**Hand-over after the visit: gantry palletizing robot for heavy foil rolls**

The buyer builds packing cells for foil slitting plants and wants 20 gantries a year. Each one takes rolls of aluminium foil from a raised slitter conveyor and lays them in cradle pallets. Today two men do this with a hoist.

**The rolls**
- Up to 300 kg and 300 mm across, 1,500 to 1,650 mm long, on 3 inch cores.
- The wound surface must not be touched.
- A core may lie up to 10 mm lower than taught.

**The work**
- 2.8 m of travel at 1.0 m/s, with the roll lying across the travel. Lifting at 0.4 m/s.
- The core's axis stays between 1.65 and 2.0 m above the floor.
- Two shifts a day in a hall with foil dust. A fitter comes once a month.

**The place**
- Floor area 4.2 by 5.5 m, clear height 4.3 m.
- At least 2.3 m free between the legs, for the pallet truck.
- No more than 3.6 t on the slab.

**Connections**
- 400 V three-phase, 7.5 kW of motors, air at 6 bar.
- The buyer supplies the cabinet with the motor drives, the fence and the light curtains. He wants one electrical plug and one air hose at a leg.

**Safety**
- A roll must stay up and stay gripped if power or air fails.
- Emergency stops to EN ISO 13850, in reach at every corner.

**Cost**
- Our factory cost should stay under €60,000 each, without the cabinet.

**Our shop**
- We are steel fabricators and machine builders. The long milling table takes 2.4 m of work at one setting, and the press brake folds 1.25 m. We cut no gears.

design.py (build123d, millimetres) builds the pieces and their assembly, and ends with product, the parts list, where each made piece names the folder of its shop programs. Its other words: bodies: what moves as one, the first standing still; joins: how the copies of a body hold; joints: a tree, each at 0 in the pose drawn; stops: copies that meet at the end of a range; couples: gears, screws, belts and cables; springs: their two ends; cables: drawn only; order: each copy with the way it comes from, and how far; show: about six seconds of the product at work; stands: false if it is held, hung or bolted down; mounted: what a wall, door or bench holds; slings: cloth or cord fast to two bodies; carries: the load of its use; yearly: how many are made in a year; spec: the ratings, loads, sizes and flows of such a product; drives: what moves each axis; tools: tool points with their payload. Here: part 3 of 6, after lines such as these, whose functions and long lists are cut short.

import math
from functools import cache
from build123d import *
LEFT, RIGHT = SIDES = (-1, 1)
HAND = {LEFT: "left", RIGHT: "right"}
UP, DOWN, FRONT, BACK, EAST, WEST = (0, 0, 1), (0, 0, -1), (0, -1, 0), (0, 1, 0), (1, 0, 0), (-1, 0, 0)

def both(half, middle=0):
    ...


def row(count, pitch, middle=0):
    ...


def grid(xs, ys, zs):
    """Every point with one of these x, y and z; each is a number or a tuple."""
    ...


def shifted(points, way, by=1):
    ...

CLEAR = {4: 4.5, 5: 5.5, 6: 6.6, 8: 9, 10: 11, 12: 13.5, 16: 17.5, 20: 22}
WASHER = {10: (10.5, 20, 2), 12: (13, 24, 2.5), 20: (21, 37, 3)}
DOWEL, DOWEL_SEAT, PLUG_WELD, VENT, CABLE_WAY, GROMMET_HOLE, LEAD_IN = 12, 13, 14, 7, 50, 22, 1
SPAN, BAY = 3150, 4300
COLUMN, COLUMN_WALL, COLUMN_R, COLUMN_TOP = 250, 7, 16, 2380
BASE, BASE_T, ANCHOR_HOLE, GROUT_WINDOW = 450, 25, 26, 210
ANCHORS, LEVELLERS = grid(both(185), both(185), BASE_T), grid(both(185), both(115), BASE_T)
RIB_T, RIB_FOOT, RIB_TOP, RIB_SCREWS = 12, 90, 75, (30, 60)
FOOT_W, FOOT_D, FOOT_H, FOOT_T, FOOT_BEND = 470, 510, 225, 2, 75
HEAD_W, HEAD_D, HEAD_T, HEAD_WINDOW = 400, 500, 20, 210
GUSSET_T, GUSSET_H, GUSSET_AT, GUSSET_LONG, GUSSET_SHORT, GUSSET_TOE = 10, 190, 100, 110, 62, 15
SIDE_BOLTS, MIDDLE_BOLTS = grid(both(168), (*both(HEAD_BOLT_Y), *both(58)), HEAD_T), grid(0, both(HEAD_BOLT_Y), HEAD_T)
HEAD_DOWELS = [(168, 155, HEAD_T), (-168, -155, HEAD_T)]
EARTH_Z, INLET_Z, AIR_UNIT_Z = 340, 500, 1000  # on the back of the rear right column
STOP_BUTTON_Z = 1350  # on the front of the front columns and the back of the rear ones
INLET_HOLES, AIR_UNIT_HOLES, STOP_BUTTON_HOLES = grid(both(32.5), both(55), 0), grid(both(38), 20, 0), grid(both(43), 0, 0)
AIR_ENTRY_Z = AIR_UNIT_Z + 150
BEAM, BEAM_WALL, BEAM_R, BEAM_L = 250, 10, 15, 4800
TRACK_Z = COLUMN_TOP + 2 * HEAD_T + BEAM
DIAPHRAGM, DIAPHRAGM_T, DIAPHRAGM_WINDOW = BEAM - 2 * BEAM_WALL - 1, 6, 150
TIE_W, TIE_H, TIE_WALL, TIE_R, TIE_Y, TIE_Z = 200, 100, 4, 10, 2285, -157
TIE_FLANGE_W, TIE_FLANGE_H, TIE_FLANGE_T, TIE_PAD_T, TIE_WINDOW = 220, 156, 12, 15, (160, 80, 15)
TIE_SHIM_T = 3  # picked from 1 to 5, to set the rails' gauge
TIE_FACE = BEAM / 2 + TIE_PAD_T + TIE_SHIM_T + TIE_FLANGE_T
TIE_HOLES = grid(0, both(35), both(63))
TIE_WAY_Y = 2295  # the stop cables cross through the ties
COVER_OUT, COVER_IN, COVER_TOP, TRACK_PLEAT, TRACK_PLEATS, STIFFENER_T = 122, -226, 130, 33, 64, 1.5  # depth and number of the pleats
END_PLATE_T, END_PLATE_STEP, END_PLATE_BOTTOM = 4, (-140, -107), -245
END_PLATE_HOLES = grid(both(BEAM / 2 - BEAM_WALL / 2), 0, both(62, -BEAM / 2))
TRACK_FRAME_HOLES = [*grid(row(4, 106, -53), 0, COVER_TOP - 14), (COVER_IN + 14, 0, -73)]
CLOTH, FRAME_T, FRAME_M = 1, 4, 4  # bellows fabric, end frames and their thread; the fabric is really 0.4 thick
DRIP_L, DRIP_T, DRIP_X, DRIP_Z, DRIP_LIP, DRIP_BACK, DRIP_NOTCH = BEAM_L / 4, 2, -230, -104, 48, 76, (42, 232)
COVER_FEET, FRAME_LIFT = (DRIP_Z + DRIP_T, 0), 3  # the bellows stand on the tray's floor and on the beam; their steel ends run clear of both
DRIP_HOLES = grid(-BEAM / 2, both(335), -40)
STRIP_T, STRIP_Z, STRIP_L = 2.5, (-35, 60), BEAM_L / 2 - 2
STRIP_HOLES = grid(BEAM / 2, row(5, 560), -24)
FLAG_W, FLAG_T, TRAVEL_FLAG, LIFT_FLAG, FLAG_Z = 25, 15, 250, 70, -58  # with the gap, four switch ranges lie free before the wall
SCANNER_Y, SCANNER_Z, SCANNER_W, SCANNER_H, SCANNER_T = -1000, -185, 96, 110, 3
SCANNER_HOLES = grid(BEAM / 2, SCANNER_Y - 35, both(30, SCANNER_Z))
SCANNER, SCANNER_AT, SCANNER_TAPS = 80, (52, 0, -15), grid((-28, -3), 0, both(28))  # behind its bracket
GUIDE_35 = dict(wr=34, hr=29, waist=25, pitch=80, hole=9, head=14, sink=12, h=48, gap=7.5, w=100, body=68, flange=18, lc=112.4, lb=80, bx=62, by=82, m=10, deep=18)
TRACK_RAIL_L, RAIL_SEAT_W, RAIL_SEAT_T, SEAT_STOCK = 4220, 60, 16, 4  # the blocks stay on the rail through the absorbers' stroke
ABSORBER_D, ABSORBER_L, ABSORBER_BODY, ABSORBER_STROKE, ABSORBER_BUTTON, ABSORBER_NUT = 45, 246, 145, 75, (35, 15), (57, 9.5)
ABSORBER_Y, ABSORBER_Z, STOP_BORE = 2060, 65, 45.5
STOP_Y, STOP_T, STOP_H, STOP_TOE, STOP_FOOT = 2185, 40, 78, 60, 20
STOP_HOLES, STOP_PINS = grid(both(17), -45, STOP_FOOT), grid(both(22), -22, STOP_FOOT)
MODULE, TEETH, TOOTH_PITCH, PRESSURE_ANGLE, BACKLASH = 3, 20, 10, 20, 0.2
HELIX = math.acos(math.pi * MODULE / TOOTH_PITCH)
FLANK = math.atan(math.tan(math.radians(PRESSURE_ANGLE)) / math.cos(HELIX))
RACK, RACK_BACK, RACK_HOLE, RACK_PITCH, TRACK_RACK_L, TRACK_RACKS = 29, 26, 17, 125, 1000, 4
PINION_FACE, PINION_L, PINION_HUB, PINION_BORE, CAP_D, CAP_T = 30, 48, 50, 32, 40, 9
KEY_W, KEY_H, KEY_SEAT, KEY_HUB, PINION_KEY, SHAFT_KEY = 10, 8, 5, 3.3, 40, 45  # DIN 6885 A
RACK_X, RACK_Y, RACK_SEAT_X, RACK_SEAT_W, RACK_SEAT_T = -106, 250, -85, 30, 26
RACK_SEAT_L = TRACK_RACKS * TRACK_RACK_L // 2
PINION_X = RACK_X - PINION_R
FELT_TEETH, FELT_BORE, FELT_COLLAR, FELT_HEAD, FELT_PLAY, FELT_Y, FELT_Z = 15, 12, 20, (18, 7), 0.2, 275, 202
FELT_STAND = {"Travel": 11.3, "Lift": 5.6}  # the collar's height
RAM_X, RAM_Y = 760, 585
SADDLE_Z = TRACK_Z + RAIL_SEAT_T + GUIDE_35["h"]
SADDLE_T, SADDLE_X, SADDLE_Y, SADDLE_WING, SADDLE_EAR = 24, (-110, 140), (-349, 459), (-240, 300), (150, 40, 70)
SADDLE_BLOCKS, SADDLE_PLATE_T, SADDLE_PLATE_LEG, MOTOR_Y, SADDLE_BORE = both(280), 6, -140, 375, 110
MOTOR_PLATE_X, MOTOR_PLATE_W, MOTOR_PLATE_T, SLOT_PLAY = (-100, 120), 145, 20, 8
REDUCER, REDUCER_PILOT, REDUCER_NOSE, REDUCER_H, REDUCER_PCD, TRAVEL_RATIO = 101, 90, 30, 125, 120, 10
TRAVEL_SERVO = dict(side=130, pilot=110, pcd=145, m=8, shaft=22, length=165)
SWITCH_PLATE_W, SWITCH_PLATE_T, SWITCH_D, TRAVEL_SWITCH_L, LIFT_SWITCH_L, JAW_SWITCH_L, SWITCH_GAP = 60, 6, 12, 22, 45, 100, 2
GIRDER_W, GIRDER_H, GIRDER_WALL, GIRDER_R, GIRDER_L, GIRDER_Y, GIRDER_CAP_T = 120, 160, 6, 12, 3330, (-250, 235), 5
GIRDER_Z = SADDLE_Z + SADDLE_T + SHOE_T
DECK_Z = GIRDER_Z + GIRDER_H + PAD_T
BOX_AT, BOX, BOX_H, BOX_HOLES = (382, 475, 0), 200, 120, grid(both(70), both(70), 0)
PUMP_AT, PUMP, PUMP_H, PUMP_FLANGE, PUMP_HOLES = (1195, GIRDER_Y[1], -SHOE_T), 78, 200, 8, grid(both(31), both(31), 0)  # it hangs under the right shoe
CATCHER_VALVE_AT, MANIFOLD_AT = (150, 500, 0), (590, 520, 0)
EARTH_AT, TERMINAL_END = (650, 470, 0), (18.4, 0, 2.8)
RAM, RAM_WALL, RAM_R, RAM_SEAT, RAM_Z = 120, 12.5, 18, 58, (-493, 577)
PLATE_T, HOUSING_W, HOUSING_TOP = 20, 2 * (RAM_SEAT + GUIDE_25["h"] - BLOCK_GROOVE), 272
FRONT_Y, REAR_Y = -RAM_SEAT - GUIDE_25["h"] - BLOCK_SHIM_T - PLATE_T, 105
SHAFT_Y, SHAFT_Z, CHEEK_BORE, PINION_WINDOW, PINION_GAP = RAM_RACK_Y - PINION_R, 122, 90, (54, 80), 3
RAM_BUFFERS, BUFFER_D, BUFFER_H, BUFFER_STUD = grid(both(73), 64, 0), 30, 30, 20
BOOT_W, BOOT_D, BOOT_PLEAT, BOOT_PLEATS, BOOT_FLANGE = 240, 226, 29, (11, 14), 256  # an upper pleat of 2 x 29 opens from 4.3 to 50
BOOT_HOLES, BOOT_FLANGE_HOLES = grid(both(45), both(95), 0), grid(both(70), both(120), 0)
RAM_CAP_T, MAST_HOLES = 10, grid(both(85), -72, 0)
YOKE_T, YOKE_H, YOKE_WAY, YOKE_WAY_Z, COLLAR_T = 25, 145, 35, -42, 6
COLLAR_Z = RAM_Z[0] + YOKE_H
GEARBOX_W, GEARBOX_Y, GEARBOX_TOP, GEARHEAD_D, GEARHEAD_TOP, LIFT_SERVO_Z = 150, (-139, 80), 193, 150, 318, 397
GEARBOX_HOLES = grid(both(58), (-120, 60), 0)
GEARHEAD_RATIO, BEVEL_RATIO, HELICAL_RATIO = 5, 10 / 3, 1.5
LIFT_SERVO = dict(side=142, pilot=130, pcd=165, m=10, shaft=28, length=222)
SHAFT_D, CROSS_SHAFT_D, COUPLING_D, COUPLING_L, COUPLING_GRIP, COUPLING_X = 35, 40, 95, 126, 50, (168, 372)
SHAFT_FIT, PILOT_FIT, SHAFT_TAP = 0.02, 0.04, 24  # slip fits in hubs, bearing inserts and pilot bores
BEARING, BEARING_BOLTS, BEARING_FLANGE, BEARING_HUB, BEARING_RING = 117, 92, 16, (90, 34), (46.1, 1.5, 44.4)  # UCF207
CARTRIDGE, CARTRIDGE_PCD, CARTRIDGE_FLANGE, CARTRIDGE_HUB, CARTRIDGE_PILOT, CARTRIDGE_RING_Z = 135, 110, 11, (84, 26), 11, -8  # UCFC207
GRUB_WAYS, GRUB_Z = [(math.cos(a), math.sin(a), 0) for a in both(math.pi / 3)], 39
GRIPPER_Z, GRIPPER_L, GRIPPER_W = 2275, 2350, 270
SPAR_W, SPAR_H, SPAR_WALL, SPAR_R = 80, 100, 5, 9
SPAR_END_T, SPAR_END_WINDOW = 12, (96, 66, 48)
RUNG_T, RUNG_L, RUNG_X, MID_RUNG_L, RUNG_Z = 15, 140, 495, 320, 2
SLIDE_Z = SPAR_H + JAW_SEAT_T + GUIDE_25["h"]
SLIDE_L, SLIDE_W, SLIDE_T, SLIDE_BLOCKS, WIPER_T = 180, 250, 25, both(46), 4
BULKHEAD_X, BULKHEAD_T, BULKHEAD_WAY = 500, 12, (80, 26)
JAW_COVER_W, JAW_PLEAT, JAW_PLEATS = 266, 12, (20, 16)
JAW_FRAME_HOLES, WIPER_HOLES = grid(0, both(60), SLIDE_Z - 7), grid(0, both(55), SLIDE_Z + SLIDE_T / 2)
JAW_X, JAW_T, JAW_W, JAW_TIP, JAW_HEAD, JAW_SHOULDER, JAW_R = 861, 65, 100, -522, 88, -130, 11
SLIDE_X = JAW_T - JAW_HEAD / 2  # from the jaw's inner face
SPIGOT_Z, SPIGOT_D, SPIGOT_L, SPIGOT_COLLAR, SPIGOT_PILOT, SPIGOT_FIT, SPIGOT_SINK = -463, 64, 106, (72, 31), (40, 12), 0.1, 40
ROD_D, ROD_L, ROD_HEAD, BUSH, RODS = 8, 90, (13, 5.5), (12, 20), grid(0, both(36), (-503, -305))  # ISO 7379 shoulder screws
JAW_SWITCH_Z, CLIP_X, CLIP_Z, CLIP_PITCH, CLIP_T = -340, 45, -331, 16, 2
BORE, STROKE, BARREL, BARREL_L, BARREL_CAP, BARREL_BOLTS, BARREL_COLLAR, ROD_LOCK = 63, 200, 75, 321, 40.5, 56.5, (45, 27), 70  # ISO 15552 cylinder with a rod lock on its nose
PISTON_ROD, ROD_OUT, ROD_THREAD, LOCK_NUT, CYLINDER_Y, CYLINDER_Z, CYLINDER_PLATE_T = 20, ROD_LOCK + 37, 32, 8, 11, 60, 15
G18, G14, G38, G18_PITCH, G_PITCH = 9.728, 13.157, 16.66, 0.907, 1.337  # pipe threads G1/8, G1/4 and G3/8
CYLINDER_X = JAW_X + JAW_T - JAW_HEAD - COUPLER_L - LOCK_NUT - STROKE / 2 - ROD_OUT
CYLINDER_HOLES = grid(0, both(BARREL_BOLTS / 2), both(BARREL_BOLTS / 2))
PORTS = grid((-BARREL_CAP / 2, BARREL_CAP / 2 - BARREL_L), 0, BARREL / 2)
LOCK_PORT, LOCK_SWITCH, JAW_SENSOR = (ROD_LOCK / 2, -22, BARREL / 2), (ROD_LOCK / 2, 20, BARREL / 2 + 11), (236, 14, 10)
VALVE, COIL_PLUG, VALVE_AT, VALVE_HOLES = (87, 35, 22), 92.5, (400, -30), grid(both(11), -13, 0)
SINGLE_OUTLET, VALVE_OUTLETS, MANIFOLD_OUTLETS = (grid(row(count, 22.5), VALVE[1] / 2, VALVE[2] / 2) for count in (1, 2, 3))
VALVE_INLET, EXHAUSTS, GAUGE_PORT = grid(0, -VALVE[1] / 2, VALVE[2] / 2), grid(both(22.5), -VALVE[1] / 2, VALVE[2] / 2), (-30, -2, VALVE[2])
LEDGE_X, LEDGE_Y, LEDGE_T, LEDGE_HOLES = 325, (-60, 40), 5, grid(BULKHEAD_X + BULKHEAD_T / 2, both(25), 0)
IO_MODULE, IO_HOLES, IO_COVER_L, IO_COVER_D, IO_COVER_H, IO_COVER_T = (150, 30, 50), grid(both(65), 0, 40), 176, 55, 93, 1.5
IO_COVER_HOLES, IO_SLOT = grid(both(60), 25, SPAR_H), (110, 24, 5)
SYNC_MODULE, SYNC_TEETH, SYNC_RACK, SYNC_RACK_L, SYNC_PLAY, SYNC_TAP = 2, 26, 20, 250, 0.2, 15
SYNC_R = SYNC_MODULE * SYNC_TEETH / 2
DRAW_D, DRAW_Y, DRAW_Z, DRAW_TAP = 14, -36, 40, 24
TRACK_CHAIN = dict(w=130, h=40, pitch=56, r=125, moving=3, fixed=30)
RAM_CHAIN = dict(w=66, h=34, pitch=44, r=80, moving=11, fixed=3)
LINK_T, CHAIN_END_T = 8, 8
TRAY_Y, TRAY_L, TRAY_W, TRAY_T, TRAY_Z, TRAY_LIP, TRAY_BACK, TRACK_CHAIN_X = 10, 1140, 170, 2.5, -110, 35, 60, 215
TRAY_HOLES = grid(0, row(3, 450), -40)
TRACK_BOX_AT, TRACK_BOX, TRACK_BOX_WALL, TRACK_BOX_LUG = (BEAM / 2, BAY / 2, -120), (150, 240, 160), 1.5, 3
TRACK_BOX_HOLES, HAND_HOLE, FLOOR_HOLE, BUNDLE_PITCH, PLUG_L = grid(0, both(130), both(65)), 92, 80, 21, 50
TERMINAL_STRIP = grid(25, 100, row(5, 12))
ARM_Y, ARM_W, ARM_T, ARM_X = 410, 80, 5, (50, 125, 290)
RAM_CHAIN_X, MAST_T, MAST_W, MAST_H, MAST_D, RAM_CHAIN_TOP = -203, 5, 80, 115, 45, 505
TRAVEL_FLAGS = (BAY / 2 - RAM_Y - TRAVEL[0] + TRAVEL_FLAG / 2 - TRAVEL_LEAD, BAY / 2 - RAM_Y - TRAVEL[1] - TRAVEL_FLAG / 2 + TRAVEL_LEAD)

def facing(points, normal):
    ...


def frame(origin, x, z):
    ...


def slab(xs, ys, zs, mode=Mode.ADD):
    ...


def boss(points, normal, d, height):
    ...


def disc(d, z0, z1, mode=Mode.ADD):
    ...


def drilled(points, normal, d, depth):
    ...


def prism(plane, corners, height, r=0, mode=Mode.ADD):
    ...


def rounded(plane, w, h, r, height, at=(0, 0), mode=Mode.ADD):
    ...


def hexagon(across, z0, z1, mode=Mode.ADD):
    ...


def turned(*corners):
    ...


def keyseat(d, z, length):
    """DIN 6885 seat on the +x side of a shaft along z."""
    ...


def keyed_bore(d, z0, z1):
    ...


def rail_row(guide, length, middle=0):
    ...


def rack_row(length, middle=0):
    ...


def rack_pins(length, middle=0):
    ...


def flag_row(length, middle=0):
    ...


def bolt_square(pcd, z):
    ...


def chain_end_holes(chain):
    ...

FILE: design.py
def gear_outline(teeth, module, pitch, flank, backlash, turn):
    """turn: the angle of a tooth from +x."""
    pitch_r = teeth * pitch / (2 * math.pi)
    base, root, tip = pitch_r * math.cos(flank), pitch_r - 1.25 * module, pitch_r + module
    involute = lambda a: math.tan(a) - a
    half = lambda r: (pitch - backlash) / (4 * pitch_r) + involute(flank) - involute(math.acos(min(base / r, 1)))
    spot = lambda k, side, r: (r * math.cos(a := 2 * math.pi * k / teeth + turn + side * half(r)), r * math.sin(a))
    with BuildSketch(mode=Mode.PRIVATE) as outline:
        with BuildLine():
            for k in range(teeth):
                for side in SIDES:
                    Line(spot(k, side, root), spot(k, side, base))
                    ThreePointArc(spot(k, side, base), spot(k, side, pitch_r), spot(k, side, tip))
                Line(spot(k, -1, tip), spot(k, 1, tip))
                Line(spot(k, 1, root), spot(k + 1, -1, root))
        make_face()
    return outline.sketch.face()


def helical_gear(teeth, backlash):
    """With a tooth toward +x in the middle of its face."""
    twist = 2 * math.pi * PINION_FACE * math.tan(HELIX) / (teeth * TOOTH_PITCH)
    outline = gear_outline(teeth, MODULE, TOOTH_PITCH, FLANK, backlash, twist / 2)
    add(Solid.extrude_linear_with_rotation(outline, (0, 0, 0), (0, 0, PINION_FACE), -math.degrees(twist)))


def make_jaw_pinion():
    with BuildPart() as pinion:
        extrude(gear_outline(SYNC_TEETH, SYNC_MODULE, math.pi * SYNC_MODULE, math.radians(PRESSURE_ANGLE), BACKLASH, math.pi / 2), amount=SYNC_RACK, dir=UP)
        disc(DOWEL + PILOT_FIT, 0, SYNC_RACK, Mode.SUBTRACT)
    return pinion.part


@cache
def make_pinion():
    with BuildPart() as pinion:
        helical_gear(TEETH, BACKLASH)
        disc(PINION_HUB, PINION_FACE, PINION_L)
        keyed_bore(PINION_BORE, 0, PINION_L)
    return pinion.part


def make_felt_pinion():
    """Idles on a rack and greases its flanks."""
    with BuildPart() as pinion:
        helical_gear(FELT_TEETH, 4 * BACKLASH)
        disc(FELT_BORE + FELT_PLAY, 0, PINION_L, Mode.SUBTRACT)
    return pinion.part


def make_felt_axle(collar):
    head = collar + PINION_FACE + 2 * FELT_PLAY
    with BuildPart() as axle:
        disc(FELT_COLLAR, 0, collar)
        disc(FELT_BORE, collar, head)
        disc(FELT_HEAD[0], head, head + FELT_HEAD[1])
        drilled([(0, 0, 0)], DOWN, 8, 16)
    return axle.part


def make_key(length):
    with BuildPart() as key:
        with BuildSketch():
            SlotOverall(length, KEY_W)
        extrude(amount=KEY_H)
    return key.part


def make_buffer():
    r = BUFFER_D / 2
    with BuildPart() as buffer:
        turned((0, -BUFFER_STUD), (4, -BUFFER_STUD), (4, 0), (r, 0), (r, BUFFER_H - 3), (r - 3, BUFFER_H), (0, BUFFER_H))
    return buffer.part


def servo_sockets(servo):
    """Power and brake, then encoder."""
    return [(25, servo["side"] / 2, servo["length"] - 60), (25, servo["side"] / 2, servo["length"] - 25)]


def make_servo_stator(servo):
    side, length, corners = servo["side"], servo["length"], bolt_square(servo["pcd"], 14)
    with BuildPart() as stator:
        rounded(Plane.XY, side, side, 6, 50)
        rounded(Plane.XY, side - 4, side - 4, 6, length)
        chamfer(stator.edges().group_by(Axis.Z)[-1], 3)
        for x, y, z in corners:
            rounded(Plane.XY.offset(z), 60, 60, 10, length, (x + math.copysign(19, x), y + math.copysign(19, y)), Mode.SUBTRACT)
        disc(0.7 * side, length, length + 22)  # encoder cover, over the brake
        disc(servo["pilot"] - PILOT_FIT, -5, 0)
        boss(shifted(servo_sockets(servo), FRONT, 3), BACK, 26, 38)  # keyed M23 plugs
        drilled(corners, UP, CLEAR[servo["m"]], 14)
        disc(servo["shaft"] + 0.2, -5, length - 10, Mode.SUBTRACT)
        disc(0.55 * side + 1, 24, length - 54, Mode.SUBTRACT)
    return stator.part


def make_servo_rotor(servo):
    with BuildPart() as rotor:
        disc(servo["shaft"], -50, servo["length"] - 10.2)
        disc(0.55 * servo["side"], 24.2, servo["length"] - 54.2)
    return rotor.part


def motor_seat(servo, z):
    """The face of a reducer that takes a servo, and the room for the clamp hub."""
    disc(servo["pilot"], z - 6, z, Mode.SUBTRACT)
    disc(56.2, z - 56.2, z, Mode.SUBTRACT)
    disc(20.2, z - 100, z, Mode.SUBTRACT)
    drilled(bolt_square(servo["pcd"], z), UP, servo["m"], 20)


def make_sun_shaft(servo):
    """A reducer's input, below the motor's face: clamp hub and sun wheel."""
    with BuildPart() as sun:
        disc(56, -56, -12)
        disc(20, -95, -56)
        disc(servo["shaft"], -50, -12, Mode.SUBTRACT)
        slab((0, 28), both(1), (-45, -12), Mode.SUBTRACT)
    return sun.part


def make_reducer_housing():
    with BuildPart() as housing:
        disc(REDUCER_PILOT - PILOT_FIT, -REDUCER_NOSE, 0)
        chamfer(housing.edges().group_by(Axis.Z)[0], 1)
        rounded(Plane.XY, REDUCER, REDUCER, 6, 16)
        disc(REDUCER - 2, 16, REDUCER_H - 35)
        rounded(Plane.XY.offset(REDUCER_H - 35), TRAVEL_SERVO["side"], TRAVEL_SERVO["side"], 8, 35)
        motor_seat(TRAVEL_SERVO, REDUCER_H)
        disc(80.4, 19.8, 55.2, Mode.SUBTRACT)
        disc(45.2, -REDUCER_NOSE, 20, Mode.SUBTRACT)
        drilled(bolt_square(REDUCER_PCD, 0), DOWN, 8, 16)
    return housing.part


def make_reducer_output():
    shoulder = TRAVEL_PINION_Z + PINION_L
    with BuildPart() as output:
        disc(80, 20, 55)  # planet carrier
        disc(45, shoulder, 20)
        disc(PINION_BORE - SHAFT_FIT, TRAVEL_PINION_Z + 1, shoulder)
        disc(21, 29.8, 55, Mode.SUBTRACT)
        keyseat(PINION_BORE, shoulder - PINION_L / 2, PINION_KEY)
        drilled([(0, 0, TRAVEL_PINION_Z + 1)], DOWN, 10, SHAFT_TAP)
    return output.part

def make_gearbox_housing():
    with BuildPart() as housing:
        slab(both(GEARBOX_W / 2), GEARBOX_Y, (PLATE_T, GEARBOX_TOP))
        chamfer(housing.edges().filter_by(Axis.Z), 3)
        slab(both(50.2), (GEARBOX_Y[0] + 5, 60), both(56, SHAFT_Z), Mode.SUBTRACT)
        drilled([(GEARBOX_W / 2, SHAFT_Y, SHAFT_Z)], EAST, SHAFT_D + 0.2, GEARBOX_W)
        drilled([(65, 0, SHAFT_Z)], EAST, 25.2, 130)
        disc(40.2, SHAFT_Z, GEARBOX_TOP, Mode.SUBTRACT)
        drilled(shifted(GEARBOX_HOLES, UP, PLATE_T), DOWN, 10, 20)
    return housing.part


def make_gearhead():
    with BuildPart() as head:
        rounded(Plane.XY.offset(GEARBOX_TOP), GEARBOX_W, GEARBOX_W, 12, 32)
        disc(GEARHEAD_D - 4, GEARBOX_TOP, GEARHEAD_TOP)
        for z in row(3, 31, GEARHEAD_TOP - 45):
            disc(GEARHEAD_D, z - 14, z + 14)
        disc(40.2, GEARBOX_TOP, GEARHEAD_TOP, Mode.SUBTRACT)
        disc(110.4, GEARHEAD_TOP - 45.2, GEARHEAD_TOP, Mode.SUBTRACT)
    return head.part


def make_motor_adapter():
    with BuildPart() as adapter:
        disc(GEARHEAD_D - 4, GEARHEAD_TOP, LIFT_SERVO_Z)
        rounded(Plane.XY.offset(LIFT_SERVO_Z - 35), GEARHEAD_D, GEARHEAD_D, 14, 35)
        motor_seat(LIFT_SERVO, LIFT_SERVO_Z)
    return adapter.part


def make_bevel_pinion():
    """The planet carrier with the bevel pinion under it."""
    with BuildPart() as pinion:
        turned((0, SHAFT_Z + 35), (10.5, SHAFT_Z + 35), (15, SHAFT_Z + 50), (15, SHAFT_Z + 56), (20, SHAFT_Z + 56), (20, GEARHEAD_TOP - 45), (55, GEARHEAD_TOP - 45), (55, GEARHEAD_TOP - 0.2), (0, GEARHEAD_TOP - 0.2))
        disc(21, LIFT_SERVO_Z - 95.2, GEARHEAD_TOP, Mode.SUBTRACT)
    return pinion.part


def make_lay_shaft():
    """Bevel wheel and helical pinion."""
    r = -SHAFT_Y / (1 + HELICAL_RATIO) - 0.3
    with BuildPart() as shaft:
        disc(25, -64, 64)
        turned((0, 11), (35, 11), (50, 15.5), (50, 28), (20, 28), (20, 50), (0, 50))
        disc(2 * r, -50, -20)
    return shaft.part


def make_gearbox_output():
    end = COUPLING_X[0] - COUPLING_L / 2 + COUPLING_GRIP
    with BuildPart() as shaft:
        disc(SHAFT_D - SHAFT_FIT, -end, end)
        disc(45, -50, 50)
        disc(2 * (-SHAFT_Y * HELICAL_RATIO / (1 + HELICAL_RATIO) - 0.3), -50, -20)
        for z in both(end - COUPLING_GRIP / 2):
            keyseat(SHAFT_D, z, SHAFT_KEY)
    return shaft.part


def make_coupling():
    """Its steel claws still drive if the spider between them fails."""
    # Hubs and spider are drawn as one
    end, claws = COUPLING_L / 2, COUPLING_L / 2 - COUPLING_GRIP
    with BuildPart() as coupling:
        disc(COUPLING_D - 10, -end, end)
        for side in SIDES:
            disc(COUPLING_D, *sorted((side * 3, side * (claws + 12))))
            slab(both(COUPLING_D / 2), both(1), (side * (claws + 16), side * end), Mode.SUBTRACT)  # split hubs: the cross shaft lifts out between them
            drilled(grid(both(30), COUPLING_D / 2, side * (end - 15)), BACK, 17, 34)
        keyed_bore(SHAFT_D, -end, end)
    return coupling.part


def make_bearing_housing():
    (hub_d, hub_h), ring = BEARING_HUB, BEARING_RING[0]
    with BuildPart() as housing:
        rounded(Plane.XY, BEARING, BEARING, (BEARING - BEARING_BOLTS) / 2, BEARING_FLANGE)
        turned((0, BEARING_FLANGE), (hub_d / 2, BEARING_FLANGE), (hub_d / 2 - 4, hub_h), (0, hub_h))
        disc(ring + 0.1, 0, hub_h, Mode.SUBTRACT)
        disc(hub_d - 10, 0, 9, Mode.SUBTRACT)
        drilled(grid(both(BEARING_BOLTS / 2), both(BEARING_BOLTS / 2), 0), DOWN, 14, BEARING_FLANGE)
    return housing.part


def make_cartridge_housing():
    (hub_d, hub_h), pilot = CARTRIDGE_HUB, (CHEEK_BORE - PILOT_FIT) / 2
    with BuildPart() as housing:
        turned((0, -CARTRIDGE_PILOT), (pilot - LEAD_IN, -CARTRIDGE_PILOT), (pilot, LEAD_IN - CARTRIDGE_PILOT), (pilot, 0), (CARTRIDGE / 2, 0), (CARTRIDGE / 2, CARTRIDGE_FLANGE),
               (hub_d / 2, CARTRIDGE_FLANGE), (hub_d / 2 - 3, hub_h), (0, hub_h))
        disc(BEARING_RING[0] + 0.1, 0, hub_h, Mode.SUBTRACT)
        disc(hub_d - 10, -CARTRIDGE_PILOT, 1, Mode.SUBTRACT)
        drilled(bolt_square(CARTRIDGE_PCD, 0), DOWN, 14, CARTRIDGE_FLANGE)
    return housing.part


def make_bearing_ring():
    d, z0, z1 = BEARING_RING
    with BuildPart() as ring:
        disc(d, z0, z1)
        disc(SHAFT_D, z0, z1, Mode.SUBTRACT)
        for way in GRUB_WAYS:
            drilled(shifted([(0, 0, GRUB_Z)], way, d / 2), way, 6, d / 4)
    return ring.part


def pleated(section, length, pleats, depth):
    """Bellows along z; section(inset) gives the corners of its outline."""
    levels = [[Vector(x, y, length * k / (2 * pleats)) for x, y in section(depth * (k % 2))] for k in range(2 * pleats + 1)]
    return Solid.make_loft([Wire.make_polygon(level) for level in levels], ruled=True)


def arch(left, right, top, left_foot, right_foot, inset, width):
    a, b = inset, inset + width
    return [(left + a, left_foot), (left + b, left_foot), (left + b, top - b), (right - b, top - b), (right - b, right_foot), (right - a, right_foot), (right - a, top - a), (left + a, top - a)]


def track_arch(inset, width=CLOTH, lift=0):
    return arch(COVER_IN, COVER_OUT, COVER_TOP, *(z + lift for z in COVER_FEET), inset, width)


def jaw_arch(inset, width=CLOTH):
    return arch(-JAW_COVER_W / 2, JAW_COVER_W / 2, SLIDE_Z, SPAR_H + 2, SPAR_H + 2, inset, width)


def boot_ring(inset):
    x, y = BOOT_W / 2 - inset, BOOT_D / 2 - inset
    return [(-x, -y), (x, -y), (x, y), (-x, y)]


def make_track_bellows(length):
    """Stands on the feet of its PVC stiffeners, between the tray's lip and the guard strip."""
    # Every pleat has a stiffener, but only each eighth is drawn
    with BuildPart() as bellows:
        add(pleated(lambda inset: track_arch(inset, lift=FRAME_LIFT), length, TRACK_PLEATS, TRACK_PLEAT))
        with BuildSketch(*[Plane.XY.offset(length * k / TRACK_PLEATS) for k in range(4, TRACK_PLEATS, 8)]):
            Polygon(*track_arch(CLOTH / 2, TRACK_PLEAT), align=None)
        extrude(amount=STIFFENER_T / 2, both=True)
    return bellows.part


def make_jaw_bellows(length, pleats):
    with BuildPart() as bellows:
        add(pleated(jaw_arch, length, pleats, JAW_PLEAT))
    return bellows.part


def make_ram_bellows(length, pleats):
    depth = math.sqrt(BOOT_PLEAT ** 2 - (length / pleats / 2) ** 2)
    with BuildPart() as bellows:
        add(pleated(boot_ring, length, pleats, depth))
        add(pleated(lambda inset: boot_ring(inset + CLOTH), length, pleats, depth), mode=Mode.SUBTRACT)
    return bellows.part


def make_track_frame():
    with BuildPart() as end:
        prism(Plane.XY, track_arch(0, TRACK_PLEAT + CLOTH, FRAME_LIFT), FRAME_T)
        drilled(TRACK_FRAME_TAPS, DOWN, FRAME_M, FRAME_T)
    return end.part


def make_jaw_frame():
    with BuildPart() as end:
        prism(Plane.XY, jaw_arch(0, JAW_PLEAT + 2), FRAME_T)
        drilled(JAW_FRAME_TAPS, DOWN, FRAME_M, FRAME_T)
    return end.part


def make_ram_frame(flanged=False):
    with BuildPart() as end:
        slab(both(BOOT_W / 2), both((BOOT_FLANGE if flanged else BOOT_D) / 2), (0, FRAME_T))
        prism(Plane.XY, boot_ring(BOOT_PLEAT + CLOTH), FRAME_T, mode=Mode.SUBTRACT)
        drilled(BOOT_FLANGE_HOLES if flanged else BOOT_HOLES, DOWN, CLEAR[5] if flanged else FRAME_M, FRAME_T)
    return end.part


def make_chain(chain):
    """The bend lies about the y axis, toward -x; the moving run is the upper one."""
    w, h, pitch, r = chain["w"], chain["h"], chain["pitch"], chain["r"]
    bent = round(math.pi * r / pitch)
    pins = [(k * pitch, r) for k in range(chain["moving"], 0, -1)] + [(-r * math.sin(math.pi * k / bent), r * math.cos(math.pi * k / bent)) for k in range(bent)] + [(k * pitch, -r) for k in range(chain["fixed"] + 1)]
    links = [Location(((a[0] + b[0]) / 2, (a[1] + b[1]) / 2), math.degrees(math.atan2(b[1] - a[1], b[0] - a[0]))) for a, b in zip(pins, pins[1:])]
    with BuildPart() as carrier:
        with BuildSketch(Plane.XZ.offset(-w / 2), Plane.XZ.offset(w / 2 - LINK_T)):
            with Locations(*links):
                Rectangle(pitch + 10, h - 8)
                Rectangle(pitch - 10, h)
        extrude(amount=LINK_T)
        with BuildSketch(Plane.XZ):
            with Locations(*links):
                with Locations(*[(0, y) for y in both(h / 2 - 1.5)]):
                    Rectangle(0.4 * pitch, 3)
        extrude(amount=w / 2, both=True)
    return carrier.part


def make_chain_end(chain):
    """Its origin is the chain's last pin."""
    w, h, pitch = chain["w"], chain["h"], chain["pitch"]
    with BuildPart() as end:
        slab((-h / 2, pitch), both(w / 2 + 3), (-h / 2, h / 2 + CHAIN_END_T))
        slab((-h / 2, pitch), both(w / 2), (-h / 2, h / 2 + 0.5), Mode.SUBTRACT)
        drilled(chain_end_holes(chain), UP, 6, CHAIN_END_T)
    return end.part


def make_switch(length, nut):
    """Inductive switch M12 x 1: the face is at z = 0, the lock nut's seat at nut."""
    with BuildPart() as switch:
        disc(SWITCH_D, 0, length)
        hexagon(17, nut, nut + 4)
    return switch.part


def make_cylinder_barrel():
    with BuildPart() as barrel:
        rounded(Plane.YZ.offset(-BARREL_L), BARREL - 3, BARREL - 3, 9, BARREL_L)
        for x in (-BARREL_CAP, -BARREL_L):
            rounded(Plane.YZ.offset(x), BARREL, BARREL, 7.5, BARREL_CAP)
        rounded(Plane.YZ, BARREL, BARREL, 4, ROD_LOCK)
        boss([(ROD_LOCK, 0, 0)], EAST, *BARREL_COLLAR)
        slab(both(12, LOCK_SWITCH[0] + 12), both(6, LOCK_SWITCH[1]), (BARREL / 2, LOCK_SWITCH[2] + 5))
        slab((BARREL_CAP - BARREL_L, -BARREL_CAP), both(2.6), (BARREL / 2 - 4.5, BARREL / 2), Mode.SUBTRACT)  # sensor slot
        drilled([(-BARREL_CAP, 0, 0)], EAST, BORE, BARREL_L - 2 * BARREL_CAP)
        drilled([(ROD_LOCK + BARREL_COLLAR[1], 0, 0)], EAST, PISTON_ROD + 0.2, ROD_LOCK + 2 * BARREL_CAP)
        drilled(shifted(CYLINDER_HOLES, EAST, ROD_LOCK), EAST, 8, 18)
        drilled([LOCK_PORT], UP, G18, 10)
        drilled(PORTS, UP, G38, 10)
        drilled(PORTS, UP, 6, 20)
        drilled([(PORTS[0][0], 0, BARREL / 2 - 17)], EAST, 5, BARREL_L - BARREL_CAP)  # from each port into its chamber
    return barrel.part


def make_piston_rod():
    """Drawn in."""
    back = BARREL_CAP - BARREL_L
    with BuildPart() as rod:
        boss([(back, 0, 0)], EAST, BORE - 0.2, BARREL_L - 2 * BARREL_CAP - STROKE)
        boss([(back, 0, 0)], EAST, PISTON_ROD, ROD_OUT - back)
        boss([(ROD_OUT, 0, 0)], EAST, 16, ROD_THREAD)
    return rod.part


def make_jaw_sensor():
    length, width, high = JAW_SENSOR
    with BuildPart() as sensor:
        slab(both(length / 2), both(2.6), (-3, 0))
        slab(both(length / 2), both(width / 2), (0, high))
    return sensor.part


def make_pressure_switch():
    with BuildPart() as switch:
        disc(G14, -8, 0)
        hexagon(22, 0, 10)
        disc(28, 10, PRESSURE_SWITCH_L - 14)
        disc(SWITCH_D, 0, PRESSURE_SWITCH_L)  # keyed M12 plug
    return switch.part


def make_cable_clip():
    with BuildPart() as clip:
        rounded(Plane.XY, 10, CLIP_PITCH + 9, 2, CLIP_T)
        slab(both(5), both(4), (0, 7.5))
        slab(both(5), both(3), (0, 6), Mode.SUBTRACT)
        drilled(grid(0, both(CLIP_PITCH / 2), 0), DOWN, CLEAR[4], CLIP_T)
    return clip.part


def make_valve(coils, outlets, exhausts):
    length, width, high = VALVE
    with BuildPart() as valve:
        slab(both(length / 2), both(width / 2), (0, high))
        for side in coils:
            slab((0, side * (COIL_PLUG - 6)), both(width / 2 - 3), (0.5, high - 0.5))
            boss([(side * COIL_PLUG, 0, high / 2)], (-side, 0, 0), 15, 6)  # the coil's plug
        drilled(VALVE_HOLES, DOWN, 4.3, high)
        drilled(outlets, BACK, G14, 10)
        drilled(VALVE_INLET + exhausts, FRONT, G14, 10)
    return valve.part


def make_manifold():
    with BuildPart() as manifold:
        add(make_valve([], MANIFOLD_OUTLETS, []))
        drilled([GAUGE_PORT], UP, G14, 10)
    return manifold.part


def make_silencer():
    with BuildPart() as silencer:
        disc(G14, -8, 0)
        hexagon(16, 0, 5)
        turned((0, 5), (7, 5), (5, 20), (0, 20))
    return silencer.part


def make_branch():
    """Two mouths on one port, the second toward +x; the head swivels."""
    with BuildPart() as branch:
        disc(G14, -8, 0)
        hexagon(16, 0, 6)
        slab((0, BRANCH), both(6), (7, 15))
        boss(grid((0, BRANCH), 0, FITTING_L), DOWN, 13, FITTING_L - 6)
        disc(6, -8, FITTING_L, Mode.SUBTRACT)
        drilled([(BRANCH, 0, FITTING_L)], UP, 6, FITTING_L - 8)
        drilled([(BRANCH, 0, 11)], EAST, 5, BRANCH)
    return branch.part


def make_fitting():
    with BuildPart() as fitting:
        disc(G14, -8, 0)
        hexagon(16, 0, 8)
        disc(14, 8, FITTING_L)
        disc(6, -8, FITTING_L, Mode.SUBTRACT)
    return fitting.part


def make_elbow(port, across):
    with BuildPart() as elbow:
        disc(port, -8, 0)
        hexagon(across, 0, 6)
        disc(16, 6, ELBOW_Z + 8)
        boss([(0, 0, ELBOW_Z)], WEST, 14, ELBOW_REACH)
        disc(6, -8, ELBOW_Z + 4, Mode.SUBTRACT)
        drilled([(-ELBOW_REACH, 0, ELBOW_Z)], WEST, 5.6, ELBOW_REACH)
    return elbow.part


def make_shoulder_screw():
    with BuildPart() as screw:
        disc(6, -11, 0)
        disc(ROD_D - 0.06, 0, ROD_L)
        disc(ROD_HEAD[0], ROD_L, ROD_L + ROD_HEAD[1])
        hexagon(4, ROD_L + 2, ROD_L + ROD_HEAD[1], Mode.SUBTRACT)
    return screw.part


def make_earth_terminal():
    length, _, r = TERMINAL_END
    with BuildPart() as terminal:
        disc(12, 0, 1)
        slab((0, length - 5), both(2.4), (0, 1))
        boss([(length, 0, r + 0.1)], WEST, 2 * r, 6.2)
        drilled([(length, 0, r + 0.1)], EAST, 3.6, 6.2)
        disc(6.4, 0, 1, Mode.SUBTRACT)
    return terminal.part


def make_io_module():
    length, deep, high = IO_MODULE
    with BuildPart() as module:
        rounded(Plane.XZ, length, high, 5, deep, (0, IO_HOLES[0][2]))
        boss(IO_SOCKETS, DOWN, 10, 10)  # keyed M8 plugs
        drilled(IO_HOLES, BACK, CLEAR[5], deep)
    return module.part


def make_junction_box():
    with BuildPart() as box:
        rounded(Plane.XY, BOX - 4, BOX - 4, 6, BOX_H - 15)
        rounded(Plane.XY.offset(BOX_H - 15), BOX, BOX, 8, 15)  # lid
        boss(BOX_GLANDS, EAST, 16, 22)
        boss([BOX_INLET], WEST, 20, 22)
        drilled(BOX_HOLES, DOWN, 8, 14)
    return box.part


def make_grease_pump():
    with BuildPart() as pump:
        slab(both(PUMP / 2), both(PUMP / 2), (-PUMP_H, -PUMP_FLANGE))
        chamfer(pump.edges().filter_by(Axis.Z), 24)
        rounded(Plane.XY.offset(-PUMP_FLANGE), PUMP, PUMP, 3, PUMP_FLANGE)
        boss(PUMP_OUTLETS + [PUMP_PLUG], FRONT, 10, 26)
        drilled(PUMP_HOLES, UP, CLEAR[6], PUMP_FLANGE)
    return pump.part


def make_track_box():
    (deep, length, high), t = TRACK_BOX, TRACK_BOX_WALL
    with BuildPart() as box:
        rounded(Plane.YZ, length, high, 6, deep)
        rounded(Plane.YZ.offset(deep - 15), length + 4, high + 4, 8, 15)  # lid
        slab((0, TRACK_BOX_LUG), both(length / 2 + 20), both(high / 2 - 6))
        rounded(Plane.YZ.offset(t), length - 2 * t, high - 2 * t, 6 - t, deep - 2 * t, mode=Mode.SUBTRACT)
        drilled([(0, 0, 0)], WEST, HAND_HOLE, t)
        boss(grid(row(3, 2 * BUNDLE_PITCH, deep / 2), -length / 2, row(3, 2 * BUNDLE_PITCH)), FRONT, 26, PLUG_L)  # keyed plugs
        slab((t, 45), (TERMINAL_STRIP[0][1], length / 2 - t), both(35))  # terminals of the stop circuit
        drilled(TRACK_BOX_HOLES, WEST, CLEAR[6], TRACK_BOX_LUG)
    return box.part


def make_entry_plate():
    """Grips each line at the top of its run down the column."""
    with BuildPart() as plate:
        add(make_grommet(FLOOR_HOLE, BEAM_WALL))
        disc(FLOOR_HOLE - 1, -BEAM_WALL, 2)
        for d, (a, b), _ in TRUNK.values():
            drilled([(a * BUNDLE_PITCH, b * BUNDLE_PITCH, 2)], UP, d, BEAM_WALL + 2)
    return plate.part


def make_scanner():
    """Sweeps an upright plane beside the left track, over the way into the cell."""
    half = SCANNER / 2
    with BuildPart() as scanner:
        rounded(Plane.YZ.offset(-half), SCANNER, SCANNER, 6, 48, (-half, 0))
        boss([(half, -half, 0)], WEST, SCANNER - 10, half)
        boss([SCANNER_PLUG], BACK, 14, 12)  # keyed M12 plug
        drilled(SCANNER_TAPS, BACK, 4, 9)
    return scanner.part


def make_inlet():
    with BuildPart() as inlet:
        rounded(Plane.XY, 90, 124, 6, 5)
        rounded(Plane.XY, 82, 96, 6, 32)
        rounded(Plane.XY.offset(20), 72, 86, 3, 12, mode=Mode.SUBTRACT)
        slab((32, 36), (24, 30), (20, 32))  # the key that codes the plug
        drilled(INLET_HOLES, DOWN, CLEAR[5], 5)
    return inlet.part


def make_air_unit():
    with BuildPart() as unit:
        rounded(Plane.XY, 96, 40, 4, 5, (0, 20))
        slab(both(26), both(26), (0, 62))
        boss([(0, -26, 34)], FRONT, 44, 90)  # filter bowl
        boss([(0, 26, 34)], BACK, 34, 50)  # regulator knob
        disc(40, 62, 78)  # gauge
        boss([(-44, 0, 34)], EAST, 18, 88)  # inlet and outlet
        drilled(AIR_UNIT_HOLES, DOWN, CLEAR[5], 5)
    return unit.part


def make_stop_station():
    with BuildPart() as station:
        rounded(Plane.XY, 100, 24, 5, 5)
        rounded(Plane.XY, 68, 68, 6, 53)
        drilled(STOP_BUTTON_HOLES, DOWN, CLEAR[5], 5)
    return station.part


def make_stop_button():
    with BuildPart() as button:
        turned((0, 53), (15, 53), (15, 64), (10, 64), (10, 73), (20, 73), (20, 86), (14, 92), (0, 92))
    return button.part


def make_grommet(hole, wall):
    r = hole / 2
    with BuildPart() as grommet:
        turned((r - 1.5, 2), (r - 1.5, -wall - 2), (r + 1, -wall - 2), (r + 1, -wall), (r, -wall), (r, 0), (r + 3, 0), (r + 3, 2))
    return grommet.part


def make_slot_grommet():
    with BuildPart() as grommet:
        for grown, z, high, mode in ((0, 0, IO_COVER_T, Mode.ADD), (0.5, -1.5, 1.5, Mode.ADD), (2, IO_COVER_T, 1.5, Mode.ADD), (-1, -1.5, IO_COVER_T + 3, Mode.SUBTRACT)):
            rounded(Plane.XY.offset(z), IO_SLOT[0] + 2 * grown, IO_SLOT[1] + 2 * grown, IO_SLOT[2] + grown, high, mode=mode)
    return grommet.part


# ---------------------------------------------------------------- datums

COLUMNS = [Pos(side * SPAN / 2, y, 0) * Rot(0, 0, 90 - 90 * side) for side in SIDES for y in (0, BAY)]
FEED = COLUMNS[3]
TRACK = {side: Pos(side * SPAN / 2, BAY / 2, TRACK_Z) * Rot(0, 0, 90 - 90 * side) for side in SIDES}
TURNED = {side: Rot(0, 0, 90 - 90 * side) for side in SIDES}
SADDLE = {side: Pos(side * SPAN / 2, RAM_Y, SADDLE_Z) for side in SIDES}
MOTOR = {side: SADDLE[side] * Pos(side * PINION_X, MOTOR_Y, SADDLE_T) * TURNED[side] for side in SIDES}
REDUCER_AT = {side: Pos(MOTOR[side].position) * Pos(0, 0, MOTOR_PLATE_T) for side in SIDES}
BRIDGE, DRIVE, GRIPPER = Pos(0, RAM_Y, GIRDER_Z), Pos(0, RAM_Y, DECK_Z), Pos(0, RAM_Y, GRIPPER_Z)
HOUSING = {side: DRIVE * Pos(side * RAM_X, 0, 0) for side in SIDES}
JAW = {side: GRIPPER * TURNED[side] * Pos(JAW_X, 0, 0) for side in SIDES}
CYLINDER = {side: GRIPPER * TURNED[side] * Pos(CYLINDER_X, CYLINDER_Y, CYLINDER_Z) for side in SIDES}
LOCK_VALVE, JAW_VALVE = (GRIPPER * Pos(side * VALVE_AT[0], VALVE_AT[1], SLIDE_Z + 2 + LEDGE_T) for side in SIDES)
ELBOWS = {side: [at * Pos(PORTS[0]), Pos((at * Pos(PORTS[1])).position) * TURNED[LEFT], at * Pos(LOCK_PORT)] for side, at in CYLINDER.items()}  # closing, opening and lock
SYNC = GRIPPER * Pos(0, 0, RUNG_Z + RUNG_T)
CATCHER_VALVE, MANIFOLD = BRIDGE * Pos(CATCHER_VALVE_AT) * Rot(0, 0, 180), BRIDGE * Pos(MANIFOLD_AT)
MODULE_AT = GRIPPER * Pos(0, -GRIPPER_W / 2, 0)
SCANNER_BRACKET, TERMINAL_BOX = TRACK[LEFT] * Pos(BEAM / 2, SCANNER_Y, SCANNER_Z), TRACK[RIGHT] * Pos(TRACK_BOX_AT)
TRAYS = [TRACK[RIGHT] * Pos(BEAM / 2, y, TRAY_Z) for y in row(3, TRAY_L, TRAY_Y)]
ARM_AT = SADDLE[RIGHT] * Pos(0, ARM_Y, SADDLE_T)
MAST_AT, STAY_AT = HOUSING[LEFT] * Pos(0, 0, RAM_Z[1] + RAM_CAP_T), HOUSING[LEFT] * Pos(0, REAR_Y, 0)
TROUGH_Y = GIRDER_Y[1] + GIRDER_W / 2
TRAVEL_PINION_Z = TRACK_Z + RACK_SEAT_T + (RACK - PINION_FACE) / 2 - REDUCER_AT[RIGHT].position.Z

CHAIN_FLOOR = TRAY_Z + CHAIN_END_T + TRACK_CHAIN["h"] / 2
TRACK_CHAIN_AT = Pos(SPAN / 2 + TRACK_CHAIN_X, RAM_Y + ARM_Y - (TRACK_CHAIN["moving"] + 0.7) * TRACK_CHAIN["pitch"], TRACK_Z + CHAIN_FLOOR + TRACK_CHAIN["r"]) * Rot(0, 0, 90)
RAM_CHAIN_AT = HOUSING[LEFT] * frame((RAM_CHAIN_X, 0, RAM_CHAIN_TOP - RAM_CHAIN["moving"] * RAM_CHAIN["pitch"]), UP, FRONT)
TRACK_CHAIN_ENDS, RAM_CHAIN_ENDS = ([at * Pos(chain["moving"] * chain["pitch"], 0, chain["r"]), at * Pos(chain["fixed"] * chain["pitch"], 0, -chain["r"]) * Rot(180, 0, 0)]
                                    for at, chain in ((TRACK_CHAIN_AT, TRACK_CHAIN), (RAM_CHAIN_AT, RAM_CHAIN)))

# Each bellows lies between two faces: the one that stands, then the one that moves
TRACK_GAPS = ((BAY / 2 - BEAM_L / 2, RAM_Y + SADDLE_Y[0] - SADDLE_PLATE_T), (BAY / 2 + BEAM_L / 2, RAM_Y + SADDLE_Y[1] + SADDLE_PLATE_T))
RAM_GAPS = ((HOUSING_TOP, RAM_Z[1]), (0, COLLAR_Z + COLLAR_T))
JAW_GAPS = ((BULKHEAD_X + BULKHEAD_T, JAW_X + SLIDE_X - SLIDE_L / 2 - WIPER_T), (GRIPPER_L / 2 - SPAR_END_T, JAW_X + SLIDE_X + SLIDE_L / 2 + WIPER_T))
TRACK_FRAME_TAPS, JAW_FRAME_TAPS = [(x, z, 0) for x, _, z in TRACK_FRAME_HOLES], [(y, z, 0) for _, y, z in JAW_FRAME_HOLES]

# Where lines plug in
FITTING_L, BRANCH, ELBOW_Z, ELBOW_REACH, PRESSURE_SWITCH_L = 20, 16, 16, 23.5, 70
IO_SOCKETS = grid(row(6, 18), both(6, -IO_MODULE[1] / 2), IO_HOLES[0][2] + IO_MODULE[2] / 2 + 10)
BOX_GLANDS, BOX_INLET = grid(-BOX / 2 - 20, row(6, 24), 50) + grid(-BOX / 2 - 20, row(5, 24), 80), (BOX / 2 + 20, 0, 60)
PUMP_OUTLETS, PUMP_PLUG = grid(row(4, 12, -3), PUMP / 2 + 12, -30) + grid(row(4, 12, 3), PUMP / 2 + 12, -45), (0, PUMP / 2 + 12, -62)
SCANNER_PLUG, SCANNER_WAY = (-15, -SCANNER - 12, 0), (BEAM / 2, SCANNER_Y - SCANNER - 45, SCANNER_Z + SCANNER_AT[2])
RACK_END = (SYNC_RACK_L / 2, DRAW_Y + SYNC_R, SYNC_RACK / 2)
TRAVEL_SWITCH_NUT = SADDLE_EAR[0] + SWITCH_PLATE_T - BEAM / 2 - FLAG_T - SWITCH_GAP
LIFT_SWITCH_NUT = REAR_Y - RAM / 2 - FLAG_T - SWITCH_GAP
JAW_SWITCH_NUT = JAW_T + SPIGOT_COLLAR[1] - 1.5

# The lines in the feed column: diameter, place in the bundle, and lane in the track chain
TRUNK = {"right power": (11, (0, -1), -48), "right encoder": (8, (1, -1), -35), "left encoder": (8, (-1, -1), -23), "left power": (11, (-1, 0), -11), "lift power": (14, (0, 0), 4),
         "lift encoder": (8, (1, 0), 18), "bus": (10, (0, 1), 31), "air": (8, (-1, 1), 44), "earth": (5, (1, 1), 53), "stop": (9, (0.5, 0.5), None)}


def holes_of(end, chain, carrier):
    """The screw holes of a chain's end, in the coordinates of the piece that carries it."""
    return [tuple((carrier.inverse() * end * Pos(p)).position) for p in chain_end_holes(chain)]


def cloth_length(gap):
    return abs(gap[1] - gap[0]) - 2 * FRAME_T


def on_shaft(x, way=1):
    """A place on the lift shaft, with z along it and the keys upward."""
    return DRIVE * frame((x, SHAFT_Y, SHAFT_Z), UP, (way, 0, 0))


# ---------------------------------------------------------------- layout

# Every screw on bridge, rams and jaws is set with thread locker
PLACES, STANDARD, BELLOWS = {}, {}, {}


def put(name, body, *places):
    """Gives the name of the last copy."""
    PLACES.setdefault(name, []).extend((body, place) for place in places)
    return f"{name}-{len(PLACES[name])}"


def fasten(name, standard, body, datum, points, normal, lift=0):
    """Standard parts at these points of a datum, raised by lift along their axis."""
    STANDARD[name] = standard
    put(name, body, *[datum * place for place in facing(shifted(points, normal, lift), normal)])


def lay_rail(name, screw, body, place, guide, length):
    put(name, body, place)
    fasten(f"{name} screw", screw, body, place, grid(rail_row(guide, length), 0, guide["hr"] - guide["sink"]), UP)


def lay_rack(name, screw, body, place, length):
    put(name, body, place)
    fasten(f"{name} screw", screw, body, place, grid(rack_row(length), -RACK_HOLE, RACK), UP, -9)
    put(f"{name} pin", body, *[place * Pos(x, -RACK_HOLE, RACK) for x in rack_pins(length)])


def lay_earth(body, place):
    """On bare metal, with a screw of its own."""
    put("Earth terminal", body, place)
    fasten("Earth screw", "ISO4762 M6x8", body, place, [(0, 0, 1)], UP)


def lay_clip(body, place):
    put("Cable clip", body, place)
    fasten("Cable clip screw", "ISO7380 M4x10", body, place, grid(0, both(CLIP_PITCH / 2), CLIP_T), UP)


def lay_pinion(axis, body, place):
    put(f"{axis} pinion", body, place)
    put("Pinion key", body, place * frame((PINION_BORE / 2 - KEY_SEAT, 0, PINION_L / 2), UP, EAST))
    put("Pinion cap", body, place * Rot(180, 0, 0))
    fasten("Pinion screw", "ISO10642 M10x30", body, place, [(0, 0, 0)], DOWN, CAP_T)  # set with thread locker; the key carries the torque


def lay_felt(axis, side, place, screw, wall):
    """place: on the wall that carries the axle, with x toward the rack; wall: its thickness under the screw's head."""
    put(f"{axis} felt pinion", f"{HAND[side]} {axis.lower()} felt", place * Pos(0, 0, FELT_STAND[axis] + FELT_PLAY))
    put(f"{axis} felt axle", "bridge", place)
    fasten(f"{axis} felt screw", screw, "bridge", place, [(0, 0, 0)], DOWN, wall)


def lay_valve(name, body, place, outlets, exhausts):
    """What has exhausts is a valve, and each of its outlets serves both sides of the robot."""
    put(name, body, place)
    fasten("Valve screw", "ISO4762 M4x30", body, place, VALVE_HOLES, UP, VALVE[2])
    put("Air fitting", body, *[place * port for port in facing(VALVE_INLET, FRONT)])
    put("Air branch" if exhausts else "Air fitting", body, *[place * frame(p, UP, BACK) for p in outlets])
    put("Silencer", body, *[place * port for port in facing(exhausts, FRONT)])


def lay_bellows(name, frames, bodies, at, gap):
    """at(s): the place of a section at s; frames and bodies: those of the standing and of the moving end."""
    low, high = sorted(gap)
    cloth = put(name, "bridge" if "bridge" in bodies else bodies[0], at(low + FRAME_T))  # it folds between both bodies, but is listed on one
    BELLOWS[cloth] = [put(end, body, at(low if s == low else high - FRAME_T)) for end, body, s in zip(frames, bodies, gap)]

def lay_columns():
    for name, at in zip(("Front left column", "Column", "Column", "Feed column"), COLUMNS):
        head = at * Pos(0, 0, COLUMN_TOP)
        put(name, "frame", at)
        put("Base plate", "frame", at)
        put("Base rib", "frame", *[at * Rot(0, 0, 90 * k) * Pos(COLUMN / 2, 0, BASE_T) for k in range(4)])
        put("Head plate", "frame", head)
        put("Beam pad", "frame", head * Pos(0, 0, HEAD_T))
        put("Short gusset", "frame", *[head * Rot(0, 0, a) * Pos(COLUMN / 2, y, 0) for a in (0, 180) for y in both(GUSSET_AT)])
        put("Long gusset", "frame", *[head * Rot(0, 0, a) * Pos(COLUMN / 2, y, 0) for a in (90, 270) for y in both(GUSSET_AT)])
        fasten("Anchor", "ROD M20x60", "frame", at, ANCHORS, UP, 60 - BASE_T)  # the length in the concrete is left off
        fasten("Anchor washer", "ISO7089 M20", "frame", at, ANCHORS, UP)
        fasten("Anchor nut", "ISO4032 M20", "frame", at, ANCHORS, UP, WASHER[20][2])
        fasten("Levelling screw", "ISO4017 M16x40", "frame", at, LEVELLERS, UP, 40 - BASE_T)
        fasten("Head dowel", "ISO2338 12x30", "frame", head, HEAD_DOWELS, UP, -DOWEL_SEAT)
        fasten("Head bolt", "ISO4017 M20x80", "frame", head, SIDE_BOLTS, UP, HEAD_T)
        fasten("Head stud", "ISO4026 M20x90", "frame", head, MIDDLE_BOLTS, DOWN, 90 - HEAD_T - BEAM_WALL)
        fasten("Head washer", "ISO7089 M20", "frame", head, SIDE_BOLTS + MIDDLE_BOLTS, DOWN, HEAD_T)
        fasten("Head nut", "ISO4032 M20", "frame", head, SIDE_BOLTS + MIDDLE_BOLTS, DOWN, HEAD_T + WASHER[20][2])
        for half in (at * Rot(0, 0, a) * Pos(0, 0, FOOT_H - FOOT_T) for a in (0, 180)):
            put("Foot cover", "frame", half)
            fasten("Foot cover screw", "ISO7380 M6x12", "frame", half, [(0, COLUMN / 2 + r, FOOT_T) for r in RIB_SCREWS], UP)
        station = Pos(at.position) * TURNED[LEFT if at.position.Y < BAY / 2 else RIGHT] * frame((0, COLUMN / 2, STOP_BUTTON_Z), WEST, BACK)  # facing out of the cell
        put("Stop station", "frame", station)
        put("Stop button", "frame", station)  # it latches in when pushed, but has no joint here
        fasten("Fitting screw", "ISO4762 M5x12", "frame", station, STOP_BUTTON_HOLES, UP, 5)
    back = lambda z: FEED * frame((0, COLUMN / 2, z), WEST, BACK)
    for name, z, holes in (("Base connector", INLET_Z, INLET_HOLES), ("Air unit", AIR_UNIT_Z, AIR_UNIT_HOLES)):
        put(name, "frame", back(z))
        fasten("Fitting screw", "ISO4762 M5x12", "frame", back(z), holes, UP, 5)
    put("Hose grommet", "frame", back(AIR_ENTRY_Z))
    lay_earth("frame", FEED * frame((0, COLUMN / 2, EARTH_Z), UP, BACK))


def lay_tracks():
    for side, at in TRACK.items():
        put(f"{HAND[side].title()} side beam", "frame", at)
        put("Rail seat", "frame", *[at * TURNED[end] for end in SIDES])
        put("Rack seat", "frame", *[at * Pos(RACK_SEAT_X, y, 0) for y in both(RACK_SEAT_L / 2, side * RACK_Y)])
        lay_rail("Track rail", "ISO4762 M8x30", "frame", at * frame((0, 0, RAIL_SEAT_T), BACK, UP), GUIDE_35, TRACK_RAIL_L)
        for y in row(TRACK_RACKS, side * TRACK_RACK_L, side * RACK_Y):
            lay_rack("Track rack", "ISO4762 M8x35", "frame", at * frame((RACK_X, y, RACK_SEAT_T), BACK, UP), TRACK_RACK_L)
        for end in SIDES:
            put("Diaphragm", "frame", *[at * TURNED[end] * Pos(0, y, BEAM_WALL - BEAM + DIAPHRAGM / 2) for y in both((COLUMN - COLUMN_WALL) / 2, BAY / 2)])
            stop = at * TURNED[end] * Pos(0, STOP_Y, RAIL_SEAT_T)
            put("Stop block", "frame", stop)
            along = lambda y: at * TURNED[end] * frame((0, y, ABSORBER_Z), EAST, BACK)
            put("Shock absorber", "frame", along(ABSORBER_Y))  # its rod gives way beyond the range, but has no joint here
            put("Absorber nut", "frame", along(STOP_Y - ABSORBER_NUT[1]), along(STOP_Y + STOP_T))
            fasten("Stop screw", "ISO4762 M12x45", "frame", stop, STOP_HOLES, UP)
            put("Stop pin", "frame", *[stop * Pos(p) for p in STOP_PINS])
            flange = at * Pos(-TIE_FACE, end * TIE_Y, TIE_Z)
            put("Tie flange", "frame", flange)
            put("Tie shim", "frame", flange * Pos(TIE_FLANGE_T, 0, 0))
            put("Tie pad", "frame", flange * Pos(TIE_FLANGE_T + TIE_SHIM_T, 0, 0))
            fasten("Tie screw", "ISO4762 M10x35", "frame", flange, TIE_HOLES, WEST)
            put("Beam grommet", "frame", at * frame((-BEAM / 2, end * TIE_WAY_Y, TIE_Z), BACK, WEST))
            if LEFT in (side, end):
                put("Beam grommet", "frame", at * frame((0, end * BAY / 2, -BEAM), BACK, DOWN))
            face = at * Pos(0, end * BEAM_L / 2, 0)
            put("End plate", "frame", face * Pos(0, END_PLATE_T * (end > 0), 0))
            fasten("End plate screw", "ISO4762 M5x16", "frame", face, END_PLATE_HOLES, (0, end, 0), END_PLATE_T)
            fasten("End frame screw", "ISO7380 M4x8", "frame", face, TRACK_FRAME_HOLES, (0, end, 0), END_PLATE_T)
            put("Guard strip", "frame", at * Pos(BEAM / 2, end * BEAM_L / 4, 0))
            fasten("Guard strip screw", "ISO7380 M6x12", "frame", at * Pos(0, end * BEAM_L / 4, 0), STRIP_HOLES, EAST, STRIP_T)
        for name, y in zip(("Drip tray B", "Drip tray", "Drip tray", "Drip tray A"), row(4, DRIP_L)):
            put(name, "frame", at * Pos(0, y, 0))
            fasten("Drip tray screw", "ISO7380 M6x12", "frame", at * Pos(0, y, 0), DRIP_HOLES, WEST, DRIP_T)
        for name, gap in zip(("Front track bellows", "Rear track bellows"), TRACK_GAPS):
            lay_bellows(name, ["Track bellows frame"] * 2, ("frame", "bridge"), lambda s: at * frame((0, -s, 0), EAST, FRONT), [side * (BAY / 2 - y) for y in gap])
    put("Tie", "frame", *[Pos(0, y, TRACK_Z + TIE_Z) for y in both(TIE_Y, BAY / 2)])
    for at in (TRACK[LEFT] * frame((BEAM / 2, y, FLAG_Z), BACK, EAST) for y in TRAVEL_FLAGS):
        put("Travel flag", "frame", at)
        fasten("Flag screw", "ISO10642 M6x25", "frame", at, grid(flag_row(TRAVEL_FLAG), 0, FLAG_T), UP)
    put("Scanner bracket", "frame", SCANNER_BRACKET)
    put("Safety scanner", "frame", SCANNER_BRACKET * Pos(SCANNER_AT))
    fasten("Scanner screw", "ISO10642 M4x10", "frame", SCANNER_BRACKET * Pos(SCANNER_AT), SCANNER_TAPS, BACK, SCANNER_T)
    put("Beam grommet", "frame", TRACK[LEFT] * frame(SCANNER_WAY, BACK, EAST))
    fasten("Bracket screw", "ISO7380 M6x12", "frame", TRACK[LEFT], SCANNER_HOLES, EAST, SCANNER_T)
    for tray in TRAYS:
        put("Chain tray", "frame", tray)
        fasten("Bracket screw", "ISO7380 M6x12", "frame", tray, TRAY_HOLES, EAST, TRAY_T)
    put("Entry plate", "frame", TRACK[RIGHT] * Pos(0, BAY / 2, BEAM_WALL - BEAM))
    put("Track box", "frame", TERMINAL_BOX)
    fasten("Track box screw", "ISO4762 M6x12", "frame", TERMINAL_BOX, TRACK_BOX_HOLES, EAST, TRACK_BOX_LUG)
    put("Track chain", "frame", TRACK_CHAIN_AT)  # its links roll after the bridge, but are drawn as one standing piece
    for body, end in zip(("bridge", "frame"), TRACK_CHAIN_ENDS):
        put("Track chain end", body, end)
    fasten("Arm chain screw", "ISO7380 M6x12", "bridge", TRACK_CHAIN_ENDS[0], chain_end_holes(TRACK_CHAIN), UP, ARM_T)
    fasten("Tray chain screw", "ISO7380 M6x10", "frame", TRACK_CHAIN_ENDS[1], chain_end_holes(TRACK_CHAIN), UP, TRAY_T)
